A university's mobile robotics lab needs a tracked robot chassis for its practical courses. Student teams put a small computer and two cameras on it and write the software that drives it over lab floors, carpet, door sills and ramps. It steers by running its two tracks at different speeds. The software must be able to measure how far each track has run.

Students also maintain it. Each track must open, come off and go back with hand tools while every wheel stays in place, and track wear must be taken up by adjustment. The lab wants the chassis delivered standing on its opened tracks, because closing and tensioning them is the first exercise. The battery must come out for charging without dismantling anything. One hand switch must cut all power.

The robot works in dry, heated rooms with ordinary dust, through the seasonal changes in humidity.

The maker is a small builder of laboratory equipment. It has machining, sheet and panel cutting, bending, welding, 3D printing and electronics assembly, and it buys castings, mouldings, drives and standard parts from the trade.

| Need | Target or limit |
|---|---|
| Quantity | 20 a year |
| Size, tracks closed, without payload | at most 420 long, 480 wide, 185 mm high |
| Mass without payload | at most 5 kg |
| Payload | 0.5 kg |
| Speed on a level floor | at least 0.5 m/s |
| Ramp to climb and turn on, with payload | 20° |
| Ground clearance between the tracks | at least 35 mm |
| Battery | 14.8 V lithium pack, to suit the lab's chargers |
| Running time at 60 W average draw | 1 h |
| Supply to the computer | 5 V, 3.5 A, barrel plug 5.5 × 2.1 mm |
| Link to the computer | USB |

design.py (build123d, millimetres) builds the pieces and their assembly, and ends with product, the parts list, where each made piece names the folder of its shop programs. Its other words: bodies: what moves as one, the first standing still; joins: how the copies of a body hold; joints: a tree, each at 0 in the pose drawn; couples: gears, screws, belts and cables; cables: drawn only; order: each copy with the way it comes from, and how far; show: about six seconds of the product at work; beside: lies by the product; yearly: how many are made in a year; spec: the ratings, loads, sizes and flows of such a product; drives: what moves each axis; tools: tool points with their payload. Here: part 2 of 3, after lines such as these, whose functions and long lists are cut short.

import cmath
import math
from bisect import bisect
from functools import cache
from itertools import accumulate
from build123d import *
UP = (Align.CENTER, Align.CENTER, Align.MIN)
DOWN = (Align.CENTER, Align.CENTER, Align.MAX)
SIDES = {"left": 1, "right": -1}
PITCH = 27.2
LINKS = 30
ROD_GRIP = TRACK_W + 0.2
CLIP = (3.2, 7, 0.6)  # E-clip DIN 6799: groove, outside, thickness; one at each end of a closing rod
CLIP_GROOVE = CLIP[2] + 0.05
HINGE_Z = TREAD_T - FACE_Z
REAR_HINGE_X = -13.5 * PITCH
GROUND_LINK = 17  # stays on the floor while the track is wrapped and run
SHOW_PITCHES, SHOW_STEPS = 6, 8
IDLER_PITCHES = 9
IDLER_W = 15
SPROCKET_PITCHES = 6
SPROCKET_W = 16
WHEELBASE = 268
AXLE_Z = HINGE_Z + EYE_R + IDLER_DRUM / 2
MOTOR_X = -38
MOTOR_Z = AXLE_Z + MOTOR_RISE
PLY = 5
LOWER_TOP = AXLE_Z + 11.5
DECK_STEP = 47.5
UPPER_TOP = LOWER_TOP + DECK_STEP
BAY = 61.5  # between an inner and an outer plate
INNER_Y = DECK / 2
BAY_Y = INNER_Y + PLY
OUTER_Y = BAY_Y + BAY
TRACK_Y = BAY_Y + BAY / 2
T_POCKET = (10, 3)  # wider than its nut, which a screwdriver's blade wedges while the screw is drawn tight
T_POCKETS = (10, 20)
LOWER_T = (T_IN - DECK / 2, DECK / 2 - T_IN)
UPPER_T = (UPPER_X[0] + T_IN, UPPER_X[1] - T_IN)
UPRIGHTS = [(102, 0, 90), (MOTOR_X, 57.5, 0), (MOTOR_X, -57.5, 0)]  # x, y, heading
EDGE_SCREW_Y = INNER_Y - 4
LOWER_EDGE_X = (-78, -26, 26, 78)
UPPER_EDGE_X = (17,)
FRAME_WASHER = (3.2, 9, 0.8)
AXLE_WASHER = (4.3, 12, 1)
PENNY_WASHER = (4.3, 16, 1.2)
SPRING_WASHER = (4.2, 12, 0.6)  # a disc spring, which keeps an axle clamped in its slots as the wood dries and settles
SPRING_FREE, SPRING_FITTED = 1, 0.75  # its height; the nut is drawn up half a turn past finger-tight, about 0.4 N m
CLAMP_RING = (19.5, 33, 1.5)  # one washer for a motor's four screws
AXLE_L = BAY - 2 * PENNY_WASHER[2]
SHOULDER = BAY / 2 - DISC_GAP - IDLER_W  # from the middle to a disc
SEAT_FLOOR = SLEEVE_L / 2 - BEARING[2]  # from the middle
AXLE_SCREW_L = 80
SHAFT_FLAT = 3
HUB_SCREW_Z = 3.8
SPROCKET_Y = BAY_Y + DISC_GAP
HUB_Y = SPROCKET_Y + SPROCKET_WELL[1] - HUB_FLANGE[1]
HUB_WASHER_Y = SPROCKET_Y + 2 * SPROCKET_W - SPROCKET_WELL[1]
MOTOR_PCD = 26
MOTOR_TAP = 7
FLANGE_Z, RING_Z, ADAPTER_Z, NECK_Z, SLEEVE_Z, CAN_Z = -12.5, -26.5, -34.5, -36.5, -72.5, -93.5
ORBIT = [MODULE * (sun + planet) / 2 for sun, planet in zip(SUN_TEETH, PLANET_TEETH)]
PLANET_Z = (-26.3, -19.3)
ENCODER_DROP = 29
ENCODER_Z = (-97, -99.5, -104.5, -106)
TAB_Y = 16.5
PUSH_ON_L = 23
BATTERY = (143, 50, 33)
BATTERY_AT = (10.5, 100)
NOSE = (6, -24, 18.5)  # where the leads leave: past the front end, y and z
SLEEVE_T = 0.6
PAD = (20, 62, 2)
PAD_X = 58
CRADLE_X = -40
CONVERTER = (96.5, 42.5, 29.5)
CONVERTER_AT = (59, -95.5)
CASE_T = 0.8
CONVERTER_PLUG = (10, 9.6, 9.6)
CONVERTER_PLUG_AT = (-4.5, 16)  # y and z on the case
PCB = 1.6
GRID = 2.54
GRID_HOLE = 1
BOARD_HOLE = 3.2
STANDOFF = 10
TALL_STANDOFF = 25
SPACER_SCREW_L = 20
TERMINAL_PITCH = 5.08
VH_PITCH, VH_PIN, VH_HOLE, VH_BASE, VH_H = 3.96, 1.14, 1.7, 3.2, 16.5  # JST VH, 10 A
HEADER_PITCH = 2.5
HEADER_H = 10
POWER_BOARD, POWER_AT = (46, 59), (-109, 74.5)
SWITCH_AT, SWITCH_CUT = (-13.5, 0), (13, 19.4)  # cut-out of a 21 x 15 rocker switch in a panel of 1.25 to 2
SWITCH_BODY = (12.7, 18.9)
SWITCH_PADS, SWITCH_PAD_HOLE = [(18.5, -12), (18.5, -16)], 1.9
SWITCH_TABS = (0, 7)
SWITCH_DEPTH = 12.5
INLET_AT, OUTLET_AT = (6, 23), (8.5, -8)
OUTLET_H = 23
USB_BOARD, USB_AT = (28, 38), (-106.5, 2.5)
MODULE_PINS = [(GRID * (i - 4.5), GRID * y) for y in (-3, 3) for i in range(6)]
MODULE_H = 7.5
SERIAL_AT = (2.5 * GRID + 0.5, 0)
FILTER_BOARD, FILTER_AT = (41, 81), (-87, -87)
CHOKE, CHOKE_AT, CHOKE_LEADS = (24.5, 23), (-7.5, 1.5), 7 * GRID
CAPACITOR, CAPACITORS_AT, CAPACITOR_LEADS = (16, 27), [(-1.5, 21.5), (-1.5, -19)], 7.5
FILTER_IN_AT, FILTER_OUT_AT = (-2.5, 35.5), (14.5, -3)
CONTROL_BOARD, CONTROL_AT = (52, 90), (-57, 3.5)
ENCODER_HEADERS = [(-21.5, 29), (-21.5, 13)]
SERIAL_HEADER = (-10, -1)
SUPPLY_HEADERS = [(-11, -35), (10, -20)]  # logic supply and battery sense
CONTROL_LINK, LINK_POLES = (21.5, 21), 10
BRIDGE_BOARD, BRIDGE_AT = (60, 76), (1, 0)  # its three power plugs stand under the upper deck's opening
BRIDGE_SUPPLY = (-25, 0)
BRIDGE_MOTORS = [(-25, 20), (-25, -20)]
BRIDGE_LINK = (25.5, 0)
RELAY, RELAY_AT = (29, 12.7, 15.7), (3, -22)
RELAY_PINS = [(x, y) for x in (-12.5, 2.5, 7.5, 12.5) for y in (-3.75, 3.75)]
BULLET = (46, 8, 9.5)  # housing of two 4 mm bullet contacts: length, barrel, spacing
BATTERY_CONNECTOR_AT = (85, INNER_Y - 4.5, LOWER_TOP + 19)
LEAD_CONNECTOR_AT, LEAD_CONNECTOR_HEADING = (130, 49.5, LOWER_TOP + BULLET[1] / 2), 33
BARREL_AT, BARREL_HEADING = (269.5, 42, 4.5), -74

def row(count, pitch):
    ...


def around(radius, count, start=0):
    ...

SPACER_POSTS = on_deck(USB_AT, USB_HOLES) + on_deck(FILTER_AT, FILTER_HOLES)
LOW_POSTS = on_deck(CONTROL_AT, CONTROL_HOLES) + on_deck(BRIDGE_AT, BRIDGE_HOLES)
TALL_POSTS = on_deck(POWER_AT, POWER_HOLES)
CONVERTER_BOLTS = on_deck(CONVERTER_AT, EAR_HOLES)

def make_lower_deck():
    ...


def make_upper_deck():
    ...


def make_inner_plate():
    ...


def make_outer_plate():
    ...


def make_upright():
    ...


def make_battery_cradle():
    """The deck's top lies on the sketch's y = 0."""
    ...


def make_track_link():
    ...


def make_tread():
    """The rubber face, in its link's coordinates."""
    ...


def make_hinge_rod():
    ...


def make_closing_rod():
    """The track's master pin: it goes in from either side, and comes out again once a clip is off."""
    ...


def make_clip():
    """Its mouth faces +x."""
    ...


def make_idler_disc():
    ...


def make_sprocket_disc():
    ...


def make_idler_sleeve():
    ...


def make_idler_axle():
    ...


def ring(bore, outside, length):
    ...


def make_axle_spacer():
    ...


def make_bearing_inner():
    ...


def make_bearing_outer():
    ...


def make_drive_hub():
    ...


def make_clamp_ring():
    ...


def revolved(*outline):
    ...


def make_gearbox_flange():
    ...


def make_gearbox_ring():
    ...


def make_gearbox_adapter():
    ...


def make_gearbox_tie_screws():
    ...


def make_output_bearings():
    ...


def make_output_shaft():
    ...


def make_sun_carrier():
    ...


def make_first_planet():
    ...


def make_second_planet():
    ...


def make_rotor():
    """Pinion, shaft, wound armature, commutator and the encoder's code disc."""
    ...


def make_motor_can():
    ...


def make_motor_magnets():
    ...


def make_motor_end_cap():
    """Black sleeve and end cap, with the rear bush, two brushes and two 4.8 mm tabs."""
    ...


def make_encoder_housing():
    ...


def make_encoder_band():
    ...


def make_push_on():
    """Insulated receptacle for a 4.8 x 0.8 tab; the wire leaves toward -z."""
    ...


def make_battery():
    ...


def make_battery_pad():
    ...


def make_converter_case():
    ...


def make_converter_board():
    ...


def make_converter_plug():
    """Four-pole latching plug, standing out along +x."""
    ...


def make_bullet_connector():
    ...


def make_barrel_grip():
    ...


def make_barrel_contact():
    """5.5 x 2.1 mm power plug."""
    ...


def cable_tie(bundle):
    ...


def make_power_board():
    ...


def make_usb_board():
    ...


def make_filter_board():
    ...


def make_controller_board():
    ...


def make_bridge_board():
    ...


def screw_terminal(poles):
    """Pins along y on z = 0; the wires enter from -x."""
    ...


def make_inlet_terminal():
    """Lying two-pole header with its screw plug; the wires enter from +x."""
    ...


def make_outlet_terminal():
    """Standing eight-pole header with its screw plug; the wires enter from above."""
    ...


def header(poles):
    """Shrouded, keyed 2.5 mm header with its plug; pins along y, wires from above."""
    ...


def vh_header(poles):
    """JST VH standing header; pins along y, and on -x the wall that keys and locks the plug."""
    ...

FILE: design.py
def vh_plug(poles):
    """Its plug, in the header's coordinates; the wires leave upward, and pressing the latch's top frees it."""
    with BuildPart() as plug:
        with Locations((-1.9, 0, VH_BASE)):
            Box(6.7, poles * VH_PITCH, VH_H - VH_BASE, align=(Align.MIN, Align.CENTER, Align.MIN))
        with BuildSketch(Plane.XZ):
            Polygon((-1.9, 12.5), (-4.4, 12.5), (-4.4, 7.75), (-3.75, 7.75), (-4.4, 6.2), (-5.4, 6.2), (-5.4, VH_H), (-4.4, VH_H), (-4.4, 13.3), (-1.9, 13.3), align=None)
        extrude(amount=VH_PITCH / 2, both=True)
        with GridLocations(1, VH_PITCH, 1, poles):
            Box(VH_PIN, VH_PIN, 11.5, align=UP, mode=Mode.SUBTRACT)
    return plug.part


def make_brake_relay():
    with BuildPart() as relay:
        Box(*RELAY, align=UP)
        with Locations(*RELAY_PINS):
            Cylinder(0.5, 3.8, align=DOWN)
    return relay.part


def make_switch_housing():
    """Snap-in rocker switch 21 x 15; its rim seats on z = 0, and it tips along y."""
    with BuildPart() as housing:
        with BuildSketch():
            RectangleRounded(15, 21, 1)
        extrude(amount=2)
        chamfer(housing.faces().sort_by(Axis.Z)[-1].edges(), 0.5)
        Box(*SWITCH_BODY, SWITCH_DEPTH, align=DOWN)
        with BuildSketch(Plane.YZ):  # snap wedges
            end = SWITCH_BODY[1] / 2 - 0.05
            Polygon((end, -PCB + 0.4), (end + 0.7, -PCB - 0.6), (end, -8), align=None)
            mirror(about=Plane.YZ)
        extrude(amount=2.8, both=True)
        with Locations((0, 0, -4.6)):
            Box(SWITCH_BODY[0] - 1.4, SWITCH_BODY[1] - 2, 10, align=UP, mode=Mode.SUBTRACT)
        with Locations(Location((0, 0, 1), (0, 90, 0))):
            Cylinder(0.65, SWITCH_BODY[0] - 0.5, mode=Mode.SUBTRACT)
        with Locations(*[(0, y, -SWITCH_DEPTH) for y in SWITCH_TABS]):
            Box(4.8, 0.8, 7.5, align=DOWN)
    return housing.part


def make_switch_rocker():
    r = SWITCH_BODY[1] / 2 - 1.15
    with BuildPart() as rocker:
        with BuildSketch(Plane.YZ):
            Circle(r)
            Polygon((0, 1.3), (-r, 2.8), (-r, -2), (r, -2), (r, 2.8), align=None, mode=Mode.INTERSECT)
        extrude(amount=SWITCH_BODY[0] / 2 - 0.85, both=True)
        Cylinder(0.6, SWITCH_BODY[0] - 0.6, rotation=(0, 90, 0))
    return rocker.part


def make_usb_module():
    """USB serial module on two pin rows, in its carrier's coordinates."""
    with BuildPart() as module:
        with Locations(*[(-2 * GRID, y, 0) for y in row(2, 6 * GRID)]):
            Box(6 * GRID, GRID, MODULE_H, align=UP)
        with Locations((-6.7, 0, MODULE_H)):
            Box(23.5, 18, PCB, align=UP)
            with Locations((5, 0, PCB)):
                Box(5.3, 10.2, 1.7, align=UP)
            with Locations((-1.3, 0, PCB)), GridLocations(2.4, 2.6, 2, 4):  # chip resistors and lamps
                Box(1.6, 0.9, 0.6, align=UP)
        spare = [(GRID * x, GRID * y) for x in (-6.5, -5.5) for y in (-3, 3)] + [(1.5 * GRID, y) for y in row(7, GRID)]
        with Locations(*[(x, y, MODULE_H) for x, y in spare]):
            Cylinder(GRID_HOLE / 2, PCB, align=UP, mode=Mode.SUBTRACT)
        with Locations(*MODULE_PINS):
            Cylinder(0.35, 3.4, align=DOWN)
            Cylinder(0.5, MODULE_H + PCB + 1, align=UP)
    return module.part


def make_usb_socket():
    """Mini-B socket, open toward -x."""
    with BuildPart() as socket:
        with Locations((-15.2, 0, MODULE_H + PCB)):
            Box(9, 7.7, 4, align=UP)
            with Locations((-2, 0, 2)):
                Box(7, 6.9, 3.1, mode=Mode.SUBTRACT)
    return socket.part


def make_serial_plug():
    """Angled four-pole header with its plug; the wires leave toward +x."""
    with BuildPart() as plug:
        Box(GRID, 4 * GRID, MODULE_H, align=UP)
        with Locations((-GRID / 2, 0, MODULE_H)):
            Box(12, 5 * GRID, GRID, align=(Align.MIN, Align.CENTER, Align.MIN))
        with GridLocations(1, GRID, 1, 4):
            Cylinder(0.35, 3.4, align=DOWN)
    return plug.part


def make_choke_core():
    r, height = CHOKE[0] / 2, CHOKE[1]
    body = revolved((2, 0), (r, 0), (r, 3.5), (6, 3.5), (6, height - 3.5), (r, height - 3.5), (r, height - 0.5), (r - 0.5, height), (2, height))
    with BuildPart() as core:
        add(body)
        with GridLocations(1, CHOKE_LEADS, 1, 2):
            Cylinder(0.5, 3.8, align=DOWN)
    return core.part


def make_choke_winding():
    turns, r = 8, CHOKE[0] / 2 - 1.6
    wire = (CHOKE[1] - 7) / turns
    with BuildPart() as winding:
        with BuildSketch(Plane.XZ):
            with Locations((6, CHOKE[1] / 2)):
                Rectangle(r - 6, CHOKE[1] - 7, align=(Align.MIN, Align.CENTER))
            with Locations((r, CHOKE[1] / 2)), GridLocations(1, wire, 1, turns):
                Circle(wire / 2 - 0.05)
        revolve(axis=Axis.Z)
    return winding.part


def make_capacitor_sleeve():
    r, height = CAPACITOR[0] / 2, CAPACITOR[1]
    body = revolved((0, 0), (r - 0.5, 0), (r, 0.5), (r, 2.5), (r - 0.6, 3.3), (r, 4.1), (r, height - 0.6), (r - 0.6, height), (r - 1.5, height), (r - 1.5, height - 1), (0, height - 1))
    with BuildPart() as sleeve:
        add(body)
        with GridLocations(CAPACITOR_LEADS, 1, 2, 1):
            Cylinder(0.4, 3.8, align=DOWN)
    return sleeve.part


def make_capacitor_top():
    with BuildPart() as top:
        with Locations((0, 0, CAPACITOR[1] - 1)):
            Cylinder(CAPACITOR[0] / 2 - 1.5, 0.8, align=UP)
        with Locations((0, 0, CAPACITOR[1] - 0.2)), PolarLocations(0, 2, 45, 180):  # vent scores
            Box(CAPACITOR[0] - 5, 0.5, 0.6, mode=Mode.SUBTRACT)
    return top.part


# ---------------------------------------------------------------- fasteners: all take medium threadlocker, except the axle nuts and the screws in the nylon standoffs

def pan_screw(d, length):
    """ISO 7045."""
    r, height = {3: (2.8, 2.4), 4: (4, 3.1)}[d]
    body = revolved((0, -length), (d / 2 - 0.35, -length), (d / 2, 0.35 - length), (d / 2, 0), (r, 0), (r, 0.45 * height), (0.85 * r, 0.8 * height), (0.57 * r, height), (0, height))
    with BuildPart() as screw:
        add(body)
        with Locations((0, 0, height)), PolarLocations(0, 2, 0, 180):
            Box(d, d / 4, height / 2, align=DOWN, mode=Mode.SUBTRACT)
    return screw.part


def socket_screw(d, length, head, key):
    """Hexagon socket screw; head is its outline above the bearing face, and key the socket's width."""
    body = revolved((0, -length), (d / 2 - 0.35, -length), (d / 2, 0.35 - length), (d / 2, 0), *head, (0, head[-1][1]))
    with BuildPart() as screw:
        add(body)
        with BuildSketch(Plane.XY.offset(head[-1][1])):
            RegularPolygon(key / 2, 6, major_radius=False)
        extrude(amount=-0.6 * key, mode=Mode.SUBTRACT)
    return screw.part


def cap_screw(length):
    """ISO 4762 M3."""
    return socket_screw(3, length, [(2.75, 0), (2.75, 2.7), (2.5, 3)], 2.5)


def make_spacer_screw():
    """ISO 1207 M3, slotted."""
    body = revolved((0, -SPACER_SCREW_L), (1.15, -SPACER_SCREW_L), (1.5, 0.35 - SPACER_SCREW_L), (1.5, 0), (2.75, 0), (2.6, 1.8), (2.4, 2), (0, 2))
    with BuildPart() as screw:
        add(body)
        with Locations((0, 0, 2)):
            Box(6, 0.9, 0.9, align=DOWN, mode=Mode.SUBTRACT)
    return screw.part


def make_hub_screw():
    return socket_screw(6, 10, [(5.25, 0), (5.25, 0.5), (4.3, 2.2), (2.5, 3.3)], 4)


def make_set_screw():
    return socket_screw(4, 6, [(1.9, 0)], 2)


def make_spring_washer():
    """Disc spring to DIN 2093, as fitted: its rim stands on z = 0, and the nut bears on its inner edge."""
    bore, outside, thickness = SPRING_WASHER
    return revolved((outside / 2, 0), (outside / 2, thickness), (bore / 2, SPRING_FITTED), (bore / 2, SPRING_FITTED - thickness))


def hexagon(length, bore=3, flats=5.5):
    """A nut, standoff or spacer."""
    with BuildPart() as part:
        with BuildSketch():
            RegularPolygon(flats / 2, 6, major_radius=False)
            Circle(bore / 2, mode=Mode.SUBTRACT)
        extrude(amount=length)
    return part.part


# ---------------------------------------------------------------- places

def across(x, y, z, way, turn=0):
    """Local z points along way * y. Local x points up, and then turns forward by turn degrees."""
    return Plane((x, y, z), (math.sin(math.radians(turn)), 0, math.cos(math.radians(turn))), (0, way, 0)).location


def on_board(centre, at=(0, 0), heading=0, standoff=STANDOFF):
    return Location((centre[0] + at[0], centre[1] + at[1], LOWER_TOP + standoff + PCB), (0, 0, heading))


def hinge_x(j):
    return REAR_HINGE_X + j * PITCH


SIGNS = list(SIDES.values())
FLIP = Rot(180, 0, 0)
NUT_H, WASHER_T, HUB_WASHER_T = 2.4, 0.5, 1.6
ROLL_RATIO = 360 / (IDLER_PITCHES * PITCH)  # degrees of an idler for each mm of travel
LINK_PLACES = [Pos(hinge_x(j + 0.5), s * TRACK_Y, HINGE_Z) for s in SIGNS for j in range(LINKS)]
IDLERS = [(x, s * TRACK_Y, 180 + (x - math.copysign(5 * PITCH, x)) * ROLL_RATIO) for s in SIGNS for x in (WHEELBASE / 2, -WHEELBASE / 2)]  # x, y, turn
IDLER_ENDS = [(x, y, turn, end) for x, y, turn in IDLERS for end in (1, -1)]
AXLES = [across(x, math.copysign(INNER_Y, y), AXLE_Z, math.copysign(1, y)) for x, y, turn in IDLERS]  # from the inner plate's inner face outward
NUT_SEAT = 2 * PLY + BAY + PENNY_WASHER[2]
CLOSING_RODS = [across(x, 0, CLIP[1] / 2, 1) for x in row(2, 12)]
MOTORS = [across(MOTOR_X, s * INNER_Y, MOTOR_Z, s) for s in SIGNS]
HUBS = [across(MOTOR_X, s * HUB_Y, MOTOR_Z, s, 90 * s) for s in SIGNS]
T_BOLTS = [(x, s, top - PLY / 2) for s in SIGNS for xs, top in ((LOWER_T, LOWER_TOP), (UPPER_T, UPPER_TOP)) for x in xs]
EDGE_BOLTS = [(x, s * EDGE_SCREW_Y, top) for xs, top in ((LOWER_EDGE_X, LOWER_TOP), (UPPER_EDGE_X, UPPER_TOP)) for s in SIGNS for x in xs]
CONVERTER_PLACE = Pos(*CONVERTER_AT, LOWER_TOP)
CONVERTER_PLUGS = [CONVERTER_PLACE * Location((end * CONVERTER[0] / 2, *CONVERTER_PLUG_AT), (0, 0, 90 - 90 * end)) for end in (1, -1)]
BATTERY_PLACE = Pos(*BATTERY_AT, LOWER_TOP + PAD[2])
BATTERY_CONNECTOR = Location(BATTERY_CONNECTOR_AT, (90, 0, 0))
LEAD_CONNECTOR = Location(LEAD_CONNECTOR_AT, (0, 0, LEAD_CONNECTOR_HEADING))
BARREL = Pos(BARREL_AT) * Rot(0, 0, BARREL_HEADING) * Rot(0, 90, 0)
INLET = on_board(POWER_AT, INLET_AT, standoff=TALL_STANDOFF)
OUTLET = on_board(POWER_AT, OUTLET_AT, standoff=TALL_STANDOFF)
SWITCH = on_board(POWER_AT, SWITCH_AT, standoff=TALL_STANDOFF)
FILTER_IN = on_board(FILTER_AT, FILTER_IN_AT, -90)
FILTER_OUT = on_board(FILTER_AT, FILTER_OUT_AT, 180)
SUPPLY_SOCKET = on_board(BRIDGE_AT, BRIDGE_SUPPLY)
MOTOR_SOCKETS = [on_board(BRIDGE_AT, at) for at in BRIDGE_MOTORS]
UNDERSIDE = Pos(0, 0, -PCB)

# ---------------------------------------------------------------- wiring

def port(place, at, way):
    """A point on a placed part where a wire ends, and the way out of the part there."""
    point = (place * Pos(at)).position
    return point, (place * Pos(Vector(at) + Vector(way))).position - point


def cable(d, colour, start, points, end):
    line = [start[0], *map(Vector, points), end[0]]
    ways = [start[1], *[(b - a).normalized() + (c - b).normalized() for a, b, c in zip(line, line[1:], line[2:])], -end[1]]
    return {"d": d, "finish": f"{colour} plastic", "through": [["chassis", [round(v, 2) for v in p], [round(v, 3) for v in w.normalized()]] for p, w in zip(line, ways)]}


def strand(points, index, count, radius):
    """One of count wires that lie round a common line."""
    line, side, out = [Vector(p) for p in points], Vector(0.6, 0.1, 0.8), []
    for i, point in enumerate(line):
        way = (line[min(i + 1, len(line) - 1)] - line[max(i - 1, 0)]).normalized()
        side = (side - way * side.dot(way)).normalized()
        angle = 2 * math.pi * index / count
        out.append(point + (side * math.cos(angle) + way.cross(side) * math.sin(angle)) * radius)
    return out


def tie_place(points, i):
    return Plane(points[i], z_dir=Vector(points[i + 1]) - Vector(points[i - 1])).location


def screw_ports(place, poles):
    return [port(place, (-1.5, y, 3.6), (-1, 0, 0)) for y in row(poles, TERMINAL_PITCH)]


def header_ports(place, poles):
    return [port(place, (0, y, HEADER_H), (0, 0, 1)) for y in row(poles, HEADER_PITCH)]


def vh_ports(place, poles):
    return [port(place, (0, y, VH_H), (0, 0, 1)) for y in row(poles, VH_PITCH)]


def bullet_ports(place, end):
    return [port(place, (end * BULLET[0] / 2, y, 0), (end, 0, 0)) for y in row(2, BULLET[2])]


def converter_ports(place, z):
    return [port(place, (CONVERTER_PLUG[0], y, z), (1, 0, 0)) for y in row(2, 4.2)]


def shifted(points, x=0, y=0, z=0):
    return [Vector(p) + Vector(x, y, z) for p in points]


RED, DARK, YELLOW = "#c8262c", "black", "#d8c12e"
ENCODER_COLOURS = ("#d8c12e", "#2f62c4", "#e2603a", "#5b2f7c", "#5a3a2a")
BALANCE_COLOURS = (RED, "white", YELLOW, "#1f9a6a", DARK)
POWER_WIRE, MOTOR_WIRE, SIGNAL_WIRE = 2.4, 2, 1.3
SIGNAL_LAY, POWER_LAY = 1.6, 2.5
BATTERY_LOOP = [(104, 73, 84), (123, 77, 85), (137, 89, 85), (141, 104, 84), (135, 120, 83), (122, 129, 82)]
BATTERY_RUN = [(30, 130.5, 81), (-20, 130.5, 84), (-44, 130.5, 86), (-55, 130, 87), (-63.5, 126.5, 88), (-67, 118, 89)]  # beside the pack and round its tail
INLET_RUN = [(-67.5, 110, 90), (-71, 101.5, 90.4), (-79, 97.8, 90.4)]
OUTPUT_RUN = [(129, -97, 74), (136, -84, 73), (133, -67, 71), (121, -53, 69), (103, -39, 67), (91, -18, 65), (88, 8, 64), (95, 26, 63)]
BARREL_LEAD = [(164, 70, 61), (187, 78, 55), (217, 77, 42), (244, 68, 24), (262, 55, 9)]
LOGIC_FEED = [(-62, -84, 76), (-58, -76, 80), (-62, -68, 84), (-68, -60, 87), (-69, -46, 91), (-68, -37, 91)]
LINK_RUN = [(-24, 37, 91), (-12, 40, 90), (4, 34, 91)]
POWER_ARCH = [(-103, 57, 143), (-97, 38, 149), (-86, 23, 147), (-74, 13, 142), (-57, 8, 133)]
FILTER_FEED = [(-95, 72, 131), (-86, 45, 137), (-72, 26, 136), (-57, 16, 130), (-44, 6, 120), (-41, -3, 104), (-52, -9, 92), (-76, -14, 89), (-92, -27, 80)]
ENCODER_LOOPS = [
    [(-39, 26, 84), (-43, 19, 92), (-48, 15, 112), (-49, 12, 133), (-46, 2, 150), (-43, -14, 157), (-41, -27, 157), (-32, -36, 155), (-19, -38, 152), (-7, -33, 148), (-4, -24, 143),
     (-11, -15, 136), (-25, -6, 120), (-38, 4, 101), (-56, 20, 95), (-72, 30, 93)],
    [(-37, -26, 84), (-33, -19, 92), (-30, -12, 108), (-21, 2, 119), (-7, 13, 121), (7, 16, 120), (20, 10, 119), (30, -1, 118), (37, -17, 116), (32, -30, 114), (15, -38, 112),
     (-1, -36, 113), (-14, -28, 114), (-27, -18, 110), (-38, -8, 98), (-56, 4, 95), (-72, 14, 93)]]
SIGNAL_TIES = [tie_place(ENCODER_LOOPS[0], 5), tie_place(ENCODER_LOOPS[1], 7)]
POWER_TIES = [tie_place(POWER_ARCH, 1), tie_place(POWER_ARCH, 3)]

# Rails
#   Battery 14.8 V, 9 A peak: bullet connector, 16 A inlet, 10 A fuse, rocker switch, main transistor, four pairs of the 16 A outlet.
#     The rocker switch is the stop: it breaks the battery current itself. The transistor fills the capacitors slowly and cuts off a pack under 13.2 V.
#     The pack is unplugged and drawn out forward to be charged on a balancing charger.
#   Motor rail 14.8 V, 1.7 A rated and 3.5 A peak a side: outlet pairs 2 and 3 by a 10 A plug to the two bridges, whose pulses give the motors 12 V at most.
#   Filtered rail 14.5 V, 2 A: 3 A slow fuse, outlet pair 4, diode and choke, to the converter and to the controller (5 V and 3.3 V, 0.2 A).
#   Computer rail 5 V, 4 A: converter, bullet connector, barrel plug.
#   Battery watch, 0.3 mA: outlet pair 1 to the controller, behind 10 k on the power board.
# Loads
#   Each motor: its bridge, by a 10 A plug and two wires with push-on terminals; the bridge brakes it by shorting. The controller reads its
#     current and its bridge's fault line, and holds it to 1.7 A after 2 s over that.
#   Brake relay: its resting contacts short both motors. A voltage detector on the bridge board feeds its 12 V coil, behind 100 ohm, only while
#     the motor rail is above 12.5 V, and lets the bridges start 50 ms later. A 10 A diode between this feed and the bridges keeps the motors'
#     own voltage from the coil, and the bridges short the motors when their side of it passes 18 V.
#   Each encoder: five wires to a header of the controller. Bridge: ten wires from the controller. USB module: four wires to the controller.
outlet = [port(OUTLET, (2, y, OUTLET_H - 3), (0, 0, 1)) for y in row(8, TERMINAL_PITCH)]
filter_in, filter_out, bridge_in = screw_ports(FILTER_IN, 4), screw_ports(FILTER_OUT, 4), vh_ports(SUPPLY_SOCKET, 4)
logic_in, sense_in = [header_ports(on_board(CONTROL_AT, at), 2) for at in SUPPLY_HEADERS]
cables = []
for i, colour in enumerate((RED, DARK)):
    lead = port(BATTERY_PLACE, (BATTERY[0] / 2 + NOSE[0], NOSE[1], NOSE[2] + 4.5 - 9 * i), (1, 0, 0))
    cables.append(cable(4.6, colour, lead, shifted(BATTERY_LOOP, -i, -i, -9.5 * i), bullet_ports(BATTERY_CONNECTOR, 1)[1 - i]))
    inlet = port(INLET, (17.5, TERMINAL_PITCH * (0.5 - i), 5), (1, 0, 0))
    run = shifted(BATTERY_RUN, z=2 - 4 * i) + shifted(INLET_RUN[:1], z=1.5 - 3 * i) + shifted(INLET_RUN[1:], y=TERMINAL_PITCH * (0.5 - i))
    cables.append(cable(3, colour, bullet_ports(BATTERY_CONNECTOR, -1)[1 - i], run, inlet))
    pad = port(on_board(POWER_AT, SWITCH_PADS[i], standoff=TALL_STANDOFF), (0, 0, -PCB), (0, 0, -1))
    tab = port(SWITCH, (2.4, SWITCH_TABS[1 - i], -SWITCH_DEPTH - 5), (1, 0, 0))
    cables.append(cable(POWER_WIRE, RED, tab, [(pad[0].X - 18, tab[0].Y - 6, tab[0].Z - 1), (pad[0].X - 4, pad[0].Y + 1, tab[0].Z + 3)], pad))
    cables.append(cable(POWER_WIRE, colour, outlet[6 + i], [outlet[6 + i][0] + Vector(0, -1, 14), *strand(FILTER_FEED, i, 2, POWER_WIRE / 2)], filter_in[i]))
    for pair in (1, 2):
        start, end = outlet[2 * pair + i], bridge_in[2 * pair - 2 + i]
        arch = strand(POWER_ARCH, 2 * pair + i, 6, POWER_LAY)
        rise = [start[0] + Vector(-2, 1, 20), *arch[2 - pair:]]
        cables.append(cable(POWER_WIRE, colour, start, [*rise, (-38, 6 + end[0].Y / 2, 120 + 2 * i), (-26.5, 2 + end[0].Y, 103)], end))
    arch = strand(POWER_ARCH, i, 6, POWER_LAY)
    cables.append(cable(1.8, colour, outlet[i], [outlet[i][0] + Vector(1, -3, 17), *arch[2:], (-48, -3 + 2 * i, 118), sense_in[i][0] + Vector(0, 3, 18)], sense_in[i]))
    cables.append(cable(1.6, colour, filter_out[i], strand(LOGIC_FEED, i, 2, 0.9), logic_in[i]))
    cables.append(cable(POWER_WIRE, colour, filter_out[2 + i], [], converter_ports(CONVERTER_PLUGS[1], 0)[i]))
    for j, start in enumerate(converter_ports(CONVERTER_PLUGS[0], 2.1 - 4.2 * i)):
        barrel, way = bullet_ports(LEAD_CONNECTOR, -1)[i]
        run = strand(OUTPUT_RUN[:-1], 2 * i + j, 4, 1.5) + shifted(OUTPUT_RUN[-1:], 1 - 3 * i, 5 * i, 2 * j - 1)
        cables.append(cable(MOTOR_WIRE, (YELLOW, DARK)[i], start, run, (barrel + Vector(0, 0, 2 * j - 1), way)))
    cables.append(cable(2.8, colour, bullet_ports(LEAD_CONNECTOR, 1)[i], shifted(BARREL_LEAD, 1.5 * i, 4 * i - 2), port(BARREL, (0, 2.4 * i - 1.2, 0), (0, 0, -1))))
    for motor, s, socket in zip(MOTORS, SIGNS, MOTOR_SOCKETS):
        start = port(motor, (0, s * TAB_Y * (2 * i - 1), CAN_Z - PUSH_ON_L), (0, 0, -1))
        end = vh_ports(socket, 2)[i]
        way_down = [(-48, 7, 126), (-36, 6, 117), (-27, 14, 105)] if i == 0 else [(-22, 9, 123), (-22, 8, 113), (-23, 16, 102)]
        cables.append(cable(MOTOR_WIRE, colour, start, [(x, s * y, z) for x, y, z in way_down], end))
for i, colour in enumerate(ENCODER_COLOURS):
    for motor, loop, at in zip(MOTORS, ENCODER_LOOPS, ENCODER_HEADERS):
        start = port(motor, (-ENCODER_DROP - 7, GRID * (i - 2), (ENCODER_Z[1] + ENCODER_Z[2]) / 2), (-1, 0, 0))
        end = header_ports(on_board(CONTROL_AT, at), 5)[i]
        spread = start[0].X - MOTOR_X
        cables.append(cable(SIGNAL_WIRE, colour, start, shifted(loop[:2], spread) + strand(loop, i, 5, SIGNAL_LAY)[2:-1] + shifted(loop[-1:], y=2 * i - 4), end))
    # The balance lead loops forward and is tucked back against the pack; its plug is left out
    ends = [port(BATTERY_PLACE, (BATTERY[0] / 2 - SLEEVE_T, y, 15 + i), (1, way, 0)) for y, way in ((1.4 * i - 19, 0.1), (20 - 1.2 * i, -0.3))]
    cables.append(cable(SIGNAL_WIRE, BALANCE_COLOURS[i], ends[0], [(96 + 2 * i, 87, 75), (97 + 2.3 * i, 99, 75), (93 + 1.6 * i, 110, 76)], ends[1]))
for y, end, colour in zip(row(4, GRID), header_ports(on_board(CONTROL_AT, SERIAL_HEADER), 4), (DARK, "#2f62c4", "grey", DARK)):
    cables.append(cable(SIGNAL_WIRE, colour, port(on_board(USB_AT, SERIAL_AT), (12 - GRID / 2, y, MODULE_H + GRID / 2), (1, 0, 0)), [end[0] + Vector(-14, 0, 4), end[0] + Vector(-6, 0, 7.5)], end))
for i, (start, end) in enumerate(zip(header_ports(on_board(CONTROL_AT, CONTROL_LINK), LINK_POLES), header_ports(on_board(BRIDGE_AT, BRIDGE_LINK), LINK_POLES))):
    run = [start[0] + Vector(3, 2, 8), *strand(LINK_RUN, i, LINK_POLES, 2.3), end[0] + Vector(-5, 6, 11)]
    cables.append(cable(SIGNAL_WIRE, ("#1f9a6a", "#2f62c4")[i % 2], start, run, end))

if __name__ == "__main__":
    link, tread, rod, closing_rod = make_track_link(), make_tread(), make_hinge_rod(), make_closing_rod()
    inner_plate, outer_plate, upright = make_inner_plate(), make_outer_plate(), make_upright()
    idler_disc, sleeve, axle, spacer = make_idler_disc(), make_idler_sleeve(), make_idler_axle(), make_axle_spacer()
    inner_ring, outer_ring, sprocket_disc, hub = make_bearing_inner(), make_bearing_outer(), make_sprocket_disc(), make_drive_hub()
    first_planet, second_planet, push_on = make_first_planet(), make_second_planet(), make_push_on()
    long_screw, middle_screw, screw, black_screw = pan_screw(3, 20), pan_screw(3, 12), pan_screw(3, 10), cap_screw(10)
    nut, washer, penny_washer = hexagon(NUT_H), ring(3.2, 7, WASHER_T), ring(*PENNY_WASHER)

    def at_all(places, piece):
        return [place * piece for place in places]

    assembly = Compound(children=[
        Pos(0, 0, LOWER_TOP - PLY) * make_lower_deck(),  # Lower deck-1
        Pos(0, 0, UPPER_TOP - PLY) * make_upper_deck(),  # Upper deck-1
        *[Pos(0, s * (INNER_Y + PLY / 2) + PLY / 2, 0) * Rot(90, 0, 0) * inner_plate for s in SIGNS],  # Inner plate
        *[Pos(0, s * (OUTER_Y + PLY / 2) + PLY / 2, 0) * Rot(90, 0, 0) * outer_plate for s in SIGNS],  # Outer plate
        *[Pos(x, y, LOWER_TOP + (DECK_STEP - PLY) / 2) * Rot(0, 0, heading) * Rot(90, 0, 0) * Pos(0, 0, -PLY / 2) * upright for x, y, heading in UPRIGHTS],  # Upright
        *[across(x, s * (BAY_Y + FRAME_WASHER[2]), z, s) * long_screw for x, s, z in T_BOLTS],  # Frame screw
        *at_all([across(x, s * BAY_Y, z, s) for x, s, z in T_BOLTS], ring(*FRAME_WASHER)),  # Frame washer
        *[across(x, s * (INNER_Y - T_POCKETS[0] + T_POCKET[1] / 2), z, -s, 90) * nut for x, s, z in T_BOLTS],  # Frame nut
        *at_all([Pos(x, y, z + WASHER_T) for x, y, z in EDGE_BOLTS], black_screw),  # Edge screw
        *[Pos(x, y, z) * washer for x, y, z in EDGE_BOLTS],  # Edge washer
        *[Pos(x, y, z - PLY - NUT_H) * nut for x, y, z in EDGE_BOLTS],  # Edge nut
        *at_all(LINK_PLACES, link),  # Track link
        *at_all(LINK_PLACES, tread),  # Tread
        *[across(hinge_x(j), s * TRACK_Y, HINGE_Z, 1) * rod for s in SIGNS for j in range(1, LINKS)],  # Hinge rod
        *at_all(CLOSING_RODS, closing_rod),  # Closing rod
        *at_all([place * Pos(0, 0, z - CLIP[2] / 2) for place in CLOSING_RODS for z in row(2, ROD_GRIP + CLIP_GROOVE)], make_clip()),  # Rod clip
        *[across(x, y + end * (SHOULDER + IDLER_W), AXLE_Z, -end, turn) * idler_disc for x, y, turn, end in IDLER_ENDS],  # Idler disc
        *[across(x, y, AXLE_Z, 1, turn) * sleeve for x, y, turn in IDLERS],  # Idler sleeve
        *[across(x, y, AXLE_Z, 1) * axle for x, y, turn in IDLERS],  # Idler axle
        *[across(x, y + end * SEAT_FLOOR, AXLE_Z, end) * inner_ring for x, y, turn, end in IDLER_ENDS],  # Bearing inner ring
        *[across(x, y + end * SEAT_FLOOR, AXLE_Z, end) * outer_ring for x, y, turn, end in IDLER_ENDS],  # Bearing outer ring
        *[across(x, y + end * AXLE_L / 2, AXLE_Z, -end) * spacer for x, y, turn, end in IDLER_ENDS],  # Axle spacer
        *[across(x, y + end * AXLE_L / 2, AXLE_Z, end) * penny_washer for x, y, turn, end in IDLER_ENDS],  # Bay washer
        *at_all([place * FLIP for place in AXLES], ring(*AXLE_WASHER)),  # Axle washer
        *at_all([place * FLIP * Pos(0, 0, AXLE_WASHER[2]) for place in AXLES], pan_screw(4, AXLE_SCREW_L)),  # Axle screw
        *[place * Pos(0, 0, NUT_SEAT - PENNY_WASHER[2]) * penny_washer for place in AXLES],  # Nut washer
        *at_all([place * Pos(0, 0, NUT_SEAT) for place in AXLES], make_spring_washer()),  # Spring washer
        *at_all([place * Pos(0, 0, NUT_SEAT + SPRING_FITTED) for place in AXLES], hexagon(3.2, 4, 7)),  # Axle nut
        *[across(MOTOR_X, s * (SPROCKET_Y + SPROCKET_W + end * SPROCKET_W), MOTOR_Z, -s * end, 90 * s) * sprocket_disc for s in SIGNS for end in (-1, 1)],  # Sprocket disc
        *at_all(HUBS, hub),  # Drive hub
        *at_all([place * Location((SHAFT_FLAT + 6, 0, HUB_SCREW_Z), (0, 90, 0)) for place in HUBS], make_set_screw()),  # Set screw

        *at_all([across(MOTOR_X, s * HUB_WASHER_Y, MOTOR_Z, s) for s in SIGNS], ring(6.4, 18, HUB_WASHER_T)),  # Hub washer
        *at_all([across(MOTOR_X, s * (HUB_WASHER_Y + HUB_WASHER_T), MOTOR_Z, s) for s in SIGNS], make_hub_screw()),  # Hub screw
        *at_all(MOTORS, make_gearbox_flange()),  # Gearbox flange
        *at_all(MOTORS, make_gearbox_ring()),  # Gearbox ring
        *at_all(MOTORS, make_gearbox_adapter()),  # Gearbox adapter
        *at_all(MOTORS, make_gearbox_tie_screws()),  # Gearbox ties
        *at_all(MOTORS, make_output_bearings()),  # Output bearings
        *at_all(MOTORS, make_output_shaft()),  # Output shaft
        *at_all(MOTORS, make_sun_carrier()),  # Sun carrier
        *[motor * Pos(x, y, PLANET_Z[0]) * first_planet for motor in MOTORS for x, y in around(ORBIT[0], 3)],  # First planet
        *[motor * Pos(x, y, PLANET_Z[1]) * second_planet for motor in MOTORS for x, y in around(ORBIT[1], 3)],  # Second planet
        *at_all(MOTORS, make_rotor()),  # Rotor
        *at_all(MOTORS, make_motor_can()),  # Motor can
        *at_all(MOTORS, make_motor_magnets()),  # Motor magnets
        *at_all(MOTORS, make_motor_end_cap()),  # Motor end cap
        *at_all(MOTORS, make_encoder_housing()),  # Encoder housing
        *at_all(MOTORS, make_encoder_band()),  # Encoder band
        *at_all([motor * Pos(0, 0, PLY) for motor in MOTORS], make_clamp_ring()),  # Clamp ring
        *[motor * Pos(x, y, PLY + CLAMP_RING[2]) * middle_screw for motor in MOTORS for x, y in around(MOTOR_PCD / 2, 4, 45)],  # Motor screw
        *[motor * Pos(0, y, CAN_Z) * push_on for motor in MOTORS for y in row(2, 2 * TAB_Y)],  # Push-on terminal
        BATTERY_PLACE * make_battery(),  # Battery-1
        Pos(PAD_X, BATTERY_AT[1] - 6, LOWER_TOP) * make_battery_pad(),  # Battery pad-1
        Plane.YZ.location * Pos(BATTERY_AT[1], LOWER_TOP, CRADLE_X - PLY / 2) * make_battery_cradle(),  # Battery cradle-1
        *at_all([BATTERY_CONNECTOR, LEAD_CONNECTOR], make_bullet_connector()),  # Bullet connector
        *at_all(SIGNAL_TIES, cable_tie(2 * SIGNAL_LAY + SIGNAL_WIRE + 0.3)),  # Small cable tie
        *at_all(POWER_TIES, cable_tie(2 * POWER_LAY + POWER_WIRE + 0.3)),  # Large cable tie
        BARREL * make_barrel_grip(),  # Barrel plug grip-1
        BARREL * make_barrel_contact(),  # Barrel plug contact-1
        CONVERTER_PLACE * make_converter_case(),  # Converter case-1
        CONVERTER_PLACE * make_converter_board(),  # Converter module-1
        *at_all(CONVERTER_PLUGS, make_converter_plug()),  # Converter plug
        *[Pos(x, y, LOWER_TOP - PLY) * FLIP * screw for x, y in CONVERTER_BOLTS],  # Converter screw
        *[Pos(x, y, LOWER_TOP + CASE_T) * nut for x, y in CONVERTER_BOLTS],  # Converter nut
        *at_all([Pos(x, y, LOWER_TOP) for x, y in LOW_POSTS], hexagon(STANDOFF)),  # Standoff
        *at_all([Pos(x, y, LOWER_TOP) for x, y in TALL_POSTS], hexagon(TALL_STANDOFF)),  # Tall standoff
        *at_all([Pos(x, y, LOWER_TOP) for x, y in SPACER_POSTS], hexagon(STANDOFF, BOARD_HOLE)),  # Board spacer
        *[Pos(x, y, LOWER_TOP - PLY) * FLIP * screw for x, y in LOW_POSTS],  # Standoff screw
        *at_all([on_board(at) for at in LOW_POSTS], cap_screw(6)),  # Board screw
        *at_all([Pos(x, y, LOWER_TOP - PLY) * FLIP for x, y in TALL_POSTS], middle_screw),  # Tall standoff screw
        *at_all([on_board(at, standoff=TALL_STANDOFF) for at in TALL_POSTS], black_screw),  # Power board screw
        *at_all([on_board(at) for at in SPACER_POSTS], make_spacer_screw()),  # Spacer screw
        *[Pos(x, y, LOWER_TOP - PLY - NUT_H) * nut for x, y in SPACER_POSTS],  # Spacer nut
        on_board(POWER_AT, standoff=TALL_STANDOFF) * UNDERSIDE * make_power_board(),  # Power board-1
        INLET * make_inlet_terminal(),  # Inlet terminal-1
        OUTLET * make_outlet_terminal(),  # Outlet terminal-1
        SWITCH * make_switch_housing(),  # Switch housing-1
        SWITCH * Pos(0, 0, 1) * Rot(10, 0, 0) * make_switch_rocker(),  # Switch rocker-1
        on_board(USB_AT) * UNDERSIDE * make_usb_board(),  # USB board-1
        on_board(USB_AT) * make_usb_module(),  # USB module-1
        on_board(USB_AT) * make_usb_socket(),  # USB socket-1
        on_board(USB_AT, SERIAL_AT) * make_serial_plug(),  # Serial plug-1
        on_board(FILTER_AT) * UNDERSIDE * make_filter_board(),  # Filter board-1
        on_board(FILTER_AT, CHOKE_AT) * make_choke_core(),  # Choke core-1
        on_board(FILTER_AT, CHOKE_AT) * make_choke_winding(),  # Choke winding-1
        *at_all([on_board(FILTER_AT, at) for at in CAPACITORS_AT], make_capacitor_sleeve()),  # Capacitor
        *at_all([on_board(FILTER_AT, at) for at in CAPACITORS_AT], make_capacitor_top()),  # Capacitor top
        *at_all([FILTER_IN, FILTER_OUT], screw_terminal(4)),  # Four-pole terminal
        on_board(CONTROL_AT) * UNDERSIDE * make_controller_board(),  # Controller board-1
        on_board(BRIDGE_AT) * UNDERSIDE * make_bridge_board(),  # Bridge board-1
        on_board(BRIDGE_AT, RELAY_AT) * make_brake_relay(),  # Brake relay-1
        SUPPLY_SOCKET * vh_header(4),  # Supply header-1
        SUPPLY_SOCKET * vh_plug(4),  # Supply plug-1
        *at_all(MOTOR_SOCKETS, vh_header(2)),  # Motor header
        *at_all(MOTOR_SOCKETS, vh_plug(2)),  # Motor plug
        *at_all([on_board(CONTROL_AT, at) for at in ENCODER_HEADERS], header(5)),  # Five-pole header
        on_board(CONTROL_AT, SERIAL_HEADER) * header(4),  # Four-pole header-1
        *at_all([on_board(CONTROL_AT, at) for at in SUPPLY_HEADERS], header(2)),  # Two-pole header
        *at_all([on_board(CONTROL_AT, CONTROL_LINK), on_board(BRIDGE_AT, BRIDGE_LINK)], header(LINK_POLES)),  # Ten-pole header
    ])



def pitch_radius(pitches):
    return PITCH / 2 / math.sin(math.pi / pitches)


@cache
def hinge_line():
    """The closed line of the hinges as points x + iz, from the floor under the front idler onward, and the distance run to each."""
    big, small = pitch_radius(IDLER_PITCHES), pitch_radius(SPROCKET_PITCHES)
    front, top, rear = complex(WHEELBASE / 2, AXLE_Z), complex(MOTOR_X, MOTOR_Z), complex(-WHEELBASE / 2, AXLE_Z)
    ahead = cmath.phase(top - front) - math.acos((big - small) / abs(top - front))
    behind = cmath.phase(top - rear) + math.acos((big - small) / abs(top - rear))
    step = 2 * math.pi / IDLER_PITCHES

    def off_the_floor(last):
        """A link that leaves the floor rocks on its cross bar, so its other hinge rides out."""
        turns = [step / 2 + (last - step / 2) * i / 150 for i in range(151)]
        return [-1j * cmath.rect(2 * big - (AXLE_Z - HINGE_Z) / math.cos(t - step) if t < 1.5 * step else big, t) for t in turns]

    points = [front + p for p in off_the_floor(ahead + math.pi / 2)]
    points += [top + cmath.rect(small, ahead + (behind - ahead) * i / 50) for i in range(51)]
    points += [rear - p.conjugate() for p in reversed(off_the_floor(1.5 * math.pi - behind))]
    points[0], points[-1] = complex(points[0].real, HINGE_Z), complex(points[-1].real, HINGE_Z)
    points.append(points[0])
    return points, [0, *accumulate(abs(b - a) for a, b in zip(points, points[1:]))]


def loop_point(u):
    points, run = hinge_line()
    u %= run[-1]
    i = bisect(run, u) - 1
    return points[i] + (points[i + 1] - points[i]) * (u - run[i]) / (run[i + 1] - run[i])


def closed_track(travel):
    """How far each hinge folds, and where the sprocket stands, once the chassis has driven so far. The hinges' play takes up the 0.6 by which the loop's length swings."""
    hinges = {}
    for way, count in ((-1, GROUND_LINK), (1, LINKS - GROUND_LINK)):
        u = hinge_x(GROUND_LINK) - travel - loop_point(0).real
        for i in range(count + 1):
            here = hinges[GROUND_LINK + way * i] = loop_point(u)
            for _ in range(8):
                u += way * (PITCH - abs(loop_point(u) - here))
    folds = {j: math.degrees(cmath.phase((hinges[j + 1] - hinges[j]) / (hinges[j] - hinges[j - 1]))) for j in range(1, LINKS)}
    step = 360 / SPROCKET_PITCHES
    seated = min((h - complex(MOTOR_X, MOTOR_Z) for h in hinges.values()), key=lambda h: abs(h - 1j * PITCH))
    turn = 90 - math.degrees(cmath.phase(seated))
    return folds, turn + step * round(travel / PITCH - turn / step)


def both(moves):
    return {f"{side} {joint}": round(value, 2) for side in SIDES for joint, value in moves.items()}


def show():
    folds, turn = closed_track(0)
    bent = [j for j in folds if abs(folds[j]) > 0.1]
    front = [j for j in bent if j > GROUND_LINK]
    rear = [j for j in reversed(bent) if j <= GROUND_LINK]
    steps = [{"move": both({"drive": turn}), "seconds": 0.2}]
    for i in range(max(len(front), len(rear))):
        steps.append({"move": both({f"hinge {j}": folds[j] for j in front[i:i + 1] + rear[i:i + 1]}), "seconds": 0.3, "steady": True})
    steps.append({"move": {"power": 20}, "seconds": 0.3})
    for i in range(1, SHOW_PITCHES * SHOW_STEPS + 1):
        travel = i * PITCH / SHOW_STEPS
        folds, turn = closed_track(travel)
        moves = both({"drive": turn, **{f"hinge {j}": fold for j, fold in folds.items()}})
        steps.append({"move": {"travel": round(travel, 2), **moves}, "seconds": round(3.6 / SHOW_PITCHES / SHOW_STEPS, 3), "steady": True})
    return steps


# ---------------------------------------------------------------- product

def copies(piece, *numbers):
    return [f"{piece}-{n}" for n in numbers]


def every(piece, count, first=1):
    return copies(piece, *range(first, first + count))


def made(folder, material, finish, **more):
    return {"folder": folder, "material": material, "finish": finish, **more}


def bought(name, material, finish, grams, **more):
    return {"bought": name, "material": material, "finish": finish, "grams": grams, **more}


def tapped(d, pitch, start, end):
    return {"male": False, "d": d, "pitch": pitch, "from": list(start), "to": list(end)}


def male(d, pitch, length):
    return {"male": True, "d": d, "pitch": pitch, "from": [0, 0, 0], "to": [0, 0, -length]}


def put(names, way, travel, **more):
    return {"put": names if isinstance(names, list) else [names], "from": list(way), "travel": travel, **more}


def group(name, first, *steps):
    return {"group": name, "steps": [{"put": first if isinstance(first, list) else [first]}, *steps]}


ABOVE, BELOW, Y_AXIS = (0, 0, 1), (0, 0, -1), [0, 1, 0]
BELT = "friction-top modular belt, 27.2 pitch, 76 wide, polypropylene with rubber diamond face and headed acetal rods, length of 30 rows"
PENNY = "large or penny washer M4, 16 x 1.2, zinc steel"
GEARMOTOR = "planetary gear motor 40 mm with 18.33:1 gearbox, 12 V, 218 rpm, 0.6 N m, 1.7 A, 400-line encoder"
CONVERTER_UNIT = "DC-DC converter module in case, 6-34 V in, 5 V 4 A out"
ROCKER = "snap-in rocker switch 21 x 15 with plain rocker, 1-pole, 10 A at 24 V DC"
USB_UNIT = "USB to serial module 3.3 V with mini-B socket"
CHOKE_UNIT = "drum core power choke 47 uH 6 A"
CAPACITOR_UNIT = "electrolytic capacitor 2200 uF 35 V"
BARREL_UNIT = "DC barrel plug 5.5 x 2.1, 5 A"
MOTOR_FIXED = ["Gearbox flange", "Gearbox ring", "Gearbox adapter", "Gearbox ties", "Output bearings", "Motor can", "Motor magnets", "Motor end cap", "Encoder housing", "Encoder band"]
PLYWOOD, BLACK, PERFBOARD = "#ddd8b8 maple", "black plastic", "#a39a45 plastic"

pieces = {
    "Lower deck": made("lower_deck", "plywood", PLYWOOD),
    "Upper deck": made("upper_deck", "plywood", PLYWOOD),
    "Inner plate": made("inner_plate", "plywood", PLYWOOD),
    "Outer plate": made("outer_plate", "plywood", PLYWOOD),
    "Upright": made("upright", "plywood", PLYWOOD),
    "Battery cradle": made("battery_cradle", "plywood", PLYWOOD),
    "Closing rod": made("closing_rod", "acetal (POM)", BLACK),
    "Idler disc": made("idler_disc", "acetal (POM)", BLACK),
    "Sprocket disc": made("sprocket_disc", "acetal (POM)", BLACK),
    "Idler sleeve": made("idler_sleeve", "aluminium 6061-T6", "aluminium"),
    "Idler axle": made("idler_axle", "stainless steel 303", "stainless steel"),
    "Axle spacer": made("axle_spacer", "aluminium 6061-T6", "aluminium"),
    "Drive hub": made("drive_hub", "aluminium 6061-T6", "aluminium"),
    "Clamp ring": made("clamp_ring", "stainless steel 304", "stainless steel"),
    "Power board": made("power_board", "FR4", PERFBOARD),
    "USB board": made("usb_board", "FR4", PERFBOARD),
    "Filter board": made("filter_board", "FR4", PERFBOARD),
    "Controller board": made("controller_board", "FR4", "#b3242a plastic"),
    "Bridge board": made("bridge_board", "FR4", "#b3242a plastic"),
    "Track link": bought(BELT, "PP", "#5d6470 plastic", 8.1),
    "Tread": bought(BELT, "TPE", "black rubber", 5.9),
    "Hinge rod": bought(BELT, "acetal (POM)", BLACK, 2),
    "Rod clip": {"bought": "DIN6799 3.2"},
    "Gearbox flange": bought(GEARMOTOR, "zinc", "#8a9096 zinc", 70, threads=[tapped(3, 0.5, (x, y, 0), (x, y, -MOTOR_TAP)) for x, y in around(MOTOR_PCD / 2, 4, 45)]),
    "Gearbox ring": bought(GEARMOTOR, "sintered steel", "blackened steel", 52),
    "Gearbox adapter": bought(GEARMOTOR, "zinc", "#8a9096 zinc", 42),
    "Gearbox ties": bought(GEARMOTOR, "steel", "zinc steel", 5),
    "Output bearings": bought(GEARMOTOR, "bearing steel 100Cr6", "steel", 5),
    "Output shaft": bought(GEARMOTOR, "steel C45", "steel", 21),
    "Sun carrier": bought(GEARMOTOR, "sintered steel", "steel", 11),
    "First planet": bought(GEARMOTOR, "acetal (POM)", "white plastic", 0.5),
    "Second planet": bought(GEARMOTOR, "sintered steel", "steel", 1.7),
    "Rotor": bought(GEARMOTOR, "steel and copper", "copper", 85),
    "Motor can": bought(GEARMOTOR, "steel DC01", "zinc steel", 70),
    "Motor magnets": bought(GEARMOTOR, "ferrite", "dark grey paint", 52),
    "Motor end cap": bought(GEARMOTOR, "PA6", BLACK, 18),
    "Encoder housing": bought(GEARMOTOR, "PA6", BLACK, 9),
    "Encoder band": bought(GEARMOTOR, "zinc", "zinc steel", 3),
    "Bearing inner ring": {"bought": "BEARING 688"},
    "Bearing outer ring": {"bought": "BEARING 688"},
    "Frame screw": {"bought": "ISO7045 M3x20"},
    "Frame washer": bought("large or penny washer ISO7093 M3, 9 x 0.8, zinc steel", "mild steel", "zinc steel", 0.35),
    "Frame nut": {"bought": "ISO4032 M3"},
    "Edge screw": {"bought": "ISO4762 M3x10", "finish": "blackened steel"},
    "Edge washer": {"bought": "ISO7089 M3"},
    "Edge nut": {"bought": "ISO4032 M3"},
    "Axle screw": bought("cross-recessed pan head screw DIN 7985 M4 x 80, 4.8", "steel", "zinc steel", 7.2, threads=[male(4, 0.7, AXLE_SCREW_L)]),
    "Axle washer": bought("large or penny washer ISO7093 M4, 12 x 1, zinc steel", "mild steel", "zinc steel", 0.77),
    "Bay washer": bought(PENNY, "mild steel", "zinc steel", 1.76),
    "Nut washer": bought(PENNY, "mild steel", "zinc steel", 1.76),
    "Spring washer": bought(f"disc spring to DIN 2093, 12 x 4.2 x 0.6, free height {SPRING_FREE}, 480 N at {SPRING_FITTED}", "spring steel", "zinc steel", 0.47),
    "Axle nut": {"bought": "ISO4032 M4"},
    "Motor screw": {"bought": "ISO7045 M3x12"},
    "Set screw": {"bought": "ISO4026 M4x6"},
    "Hub screw": {"bought": "ISO7380 M6x10"},
    "Hub washer": bought("large washer M6, 6.4 x 18 x 1.6", "steel", "zinc steel", 2.8),
    "Converter screw": {"bought": "ISO7045 M3x10"},
    "Converter nut": {"bought": "ISO4032 M3"},
    "Standoff screw": {"bought": "ISO7045 M3x10"},
    "Board screw": {"bought": "ISO4762 M3x6", "finish": "blackened steel"},
    "Tall standoff screw": {"bought": "ISO7045 M3x12"},
    "Power board screw": {"bought": "ISO4762 M3x10", "finish": "blackened steel"},
    "Spacer screw": bought("slotted cheese head screw ISO 1207 M3 x 20", "steel", "zinc steel", 1.2, threads=[male(3, 0.5, SPACER_SCREW_L)]),
    "Spacer nut": {"bought": "ISO4032 M3"},
    "Board spacer": bought("hexagon spacer 5.5 x 10, bore 3.2, nylon", "PA6", "white plastic", 0.2),
    "Standoff": bought("hexagon standoff M3 x 10, tapped through, brass", "brass", "brass", 1.7, threads=[tapped(3, 0.5, (0, 0, 0), (0, 0, STANDOFF))]),
    "Tall standoff": bought("hexagon standoff M3 x 25, female-female, nylon", "PA6", "white plastic", 0.6, threads=[tapped(3, 0.5, (0, 0, 0), (0, 0, TALL_STANDOFF))]),
    "Push-on terminal": bought("insulated push-on receptacle 4.8 x 0.8, 15 A", "PVC", "#2d6fd0 plastic", 0.8),
    "Battery": bought("lithium polymer battery pack 4S, 14.8 V 5 Ah, with balance lead", "pouch cells", "#1c3fb0 plastic", 530),
    "Battery pad": bought("pair of self-adhesive hook-and-loop pads 62 x 20", "fabric", "white fabric", 1),
    "Bullet connector": bought("two-pole 4 mm bullet connector, plugged pair, 60 A", "PA6", "#c0202c plastic", 9),
    "Small cable tie": bought("black nylon cable tie 2.5 x 80, closed and trimmed", "PA6", BLACK, 0.1),
    "Large cable tie": bought("black nylon cable tie 2.5 x 100, closed and trimmed", "PA6", BLACK, 0.15),
    "Barrel plug grip": bought(BARREL_UNIT, "PVC", BLACK, 4),
    "Barrel plug contact": bought(BARREL_UNIT, "brass", "nickel", 2),
    "Converter case": bought(CONVERTER_UNIT, "steel DC01", "black paint", 95),
    "Converter module": bought(CONVERTER_UNIT, "FR4", "#3f8a55 plastic", 45),
    "Converter plug": bought(CONVERTER_UNIT, "PA6", "white plastic", 2),
    "Inlet terminal": bought("pluggable terminal block MSTB 2,5 HC, 2 poles, pcb 5.08 mm, 16 A", "PA6", "#3fa56c plastic", 4),
    "Outlet terminal": bought("pluggable terminal block MSTB 2,5 HC, 8 poles, pcb 5.08 mm, 16 A", "PA6", "#3fa56c plastic", 17),
    "Switch housing": bought(ROCKER, "PA6", BLACK, 3),
    "Switch rocker": bought(ROCKER, "PA6", BLACK, 1),
    "USB module": bought(USB_UNIT, "FR4", "#24405e plastic", 3),
    "USB socket": bought(USB_UNIT, "steel", "nickel", 0.6),
    "Serial plug": bought("angled pin header with plug, 4 poles, 2.54 mm, 3 A", "PA6", BLACK, 1),
    "Choke core": bought(CHOKE_UNIT, "ferrite", "#34363a plastic", 22),
    "Choke winding": bought(CHOKE_UNIT, "copper", "#9c1f24 paint", 20),
    "Capacitor": bought(CAPACITOR_UNIT, "aluminium", "#20286e plastic", 7),
    "Capacitor top": bought(CAPACITOR_UNIT, "aluminium", "aluminium", 0.3),
    "Four-pole terminal": bought("screw terminal, 4 poles, pcb 5.08 mm, 10 A", "PA6", "#a9adb0 plastic", 3.5),
    "Supply header": bought("keyed header JST B4P-VH, 4 poles, 3.96 mm, 10 A", "PA6", "white plastic", 1.3),
    "Supply plug": bought("latching plug JST VHR-4N with contacts, 4 poles, 10 A", "PA6", "white plastic", 1.6),
    "Motor header": bought("keyed header JST B2P-VH, 2 poles, 3.96 mm, 10 A", "PA6", "white plastic", 0.7),
    "Motor plug": bought("latching plug JST VHR-2N with contacts, 2 poles, 10 A", "PA6", "white plastic", 0.9),
    "Five-pole header": bought("keyed header with plug, 5 poles, 2.5 mm, 3 A", "PA6", "white plastic", 0.8),
    "Four-pole header": bought("keyed header with plug, 4 poles, 2.5 mm, 3 A", "PA6", "white plastic", 0.7),
    "Two-pole header": bought("keyed header with plug, 2 poles, 2.5 mm, 3 A", "PA6", "white plastic", 0.4),
    "Ten-pole header": bought("keyed header with plug, 10 poles, 2.5 mm, 3 A", "PA6", "white plastic", 1.6),
    "Brake relay": bought("power relay for boards, 2 changeover contacts 8 A, 12 V coil, 29 x 12.7 x 15.7", "PA6", BLACK, 13),
}

# What is soldered to each board; the parts of one bought unit stand together
SOLDERED = {
    "Power board-1": [["Inlet terminal-1"], ["Outlet terminal-1"]],
    "USB board-1": [["USB module-1", "USB socket-1"], ["Serial plug-1"]],
    "Filter board-1": [["Choke core-1", "Choke winding-1"], ["Capacitor-1", "Capacitor top-1"], ["Capacitor-2", "Capacitor top-2"], ["Four-pole terminal-1"], ["Four-pole terminal-2"]],
    "Controller board-1": [[name] for name in (*every("Five-pole header", 2), "Four-pole header-1", *every("Two-pole header", 2), "Ten-pole header-1")],
    "Bridge board-1": [[name] for name in ("Supply header-1", *every("Motor header", 2), "Ten-pole header-2", "Brake relay-1")],
}
SPACERS, LOW, TALL = len(SPACER_POSTS), len(LOW_POSTS), len(TALL_POSTS)
LOWER_EDGE, UPPER_EDGE = 2 * len(LOWER_EDGE_X), 2 * len(UPPER_EDGE_X)

CLOSING_PINS = every("Closing rod", 2) + every("Rod clip", 4)
POWER_PLUGS = ["Supply plug-1", *every("Motor plug", 2)]

bodies = {"ground": [*CLOSING_PINS], "switch": ["Switch rocker-1"]}
joins = [[parts[0], name, "solder"] for name, units in SOLDERED.items() for parts in units]
joins += [[plug, plug.replace("plug", "header"), "snap"] for plug in POWER_PLUGS] + [["Switch housing-1", "Power board-1", "snap"]]
joins += [[f"Rod clip-{i + 1}", f"Closing rod-{i // 2 + 1}", "snap"] for i in range(4)]
# The battery pad is a hook half stuck to the deck and a loop half stuck to the pack, which peel apart; it is drawn as one piece
joins += [["Battery pad-1", face, "glue"] for face in ("Lower deck-1", "Battery-1")]
joins += [["Battery cradle-1", "Lower deck-1", "glue"], ["Bullet connector-2", "Lower deck-1", "rests"]]
# Travel is the chassis rolling on its idlers along the tracks as they lie; on closed tracks it runs without end, and steers by their two speeds
joints = [{"name": "travel", "type": "slide", "on": "ground", "moves": "chassis", "at": [0, 0, AXLE_Z], "axis": [1, 0, 0], "range": [-210, 290], "lifts_off": True},
          {"name": "power", "type": "hinge", "on": "chassis", "moves": "switch", "at": list((SWITCH * Pos(0, 0, 1)).position), "axis": [-1, 0, 0], "range": [0, 20]}]
couples, drives, belts, drive_steps, idler_steps = [], [], [], [], []
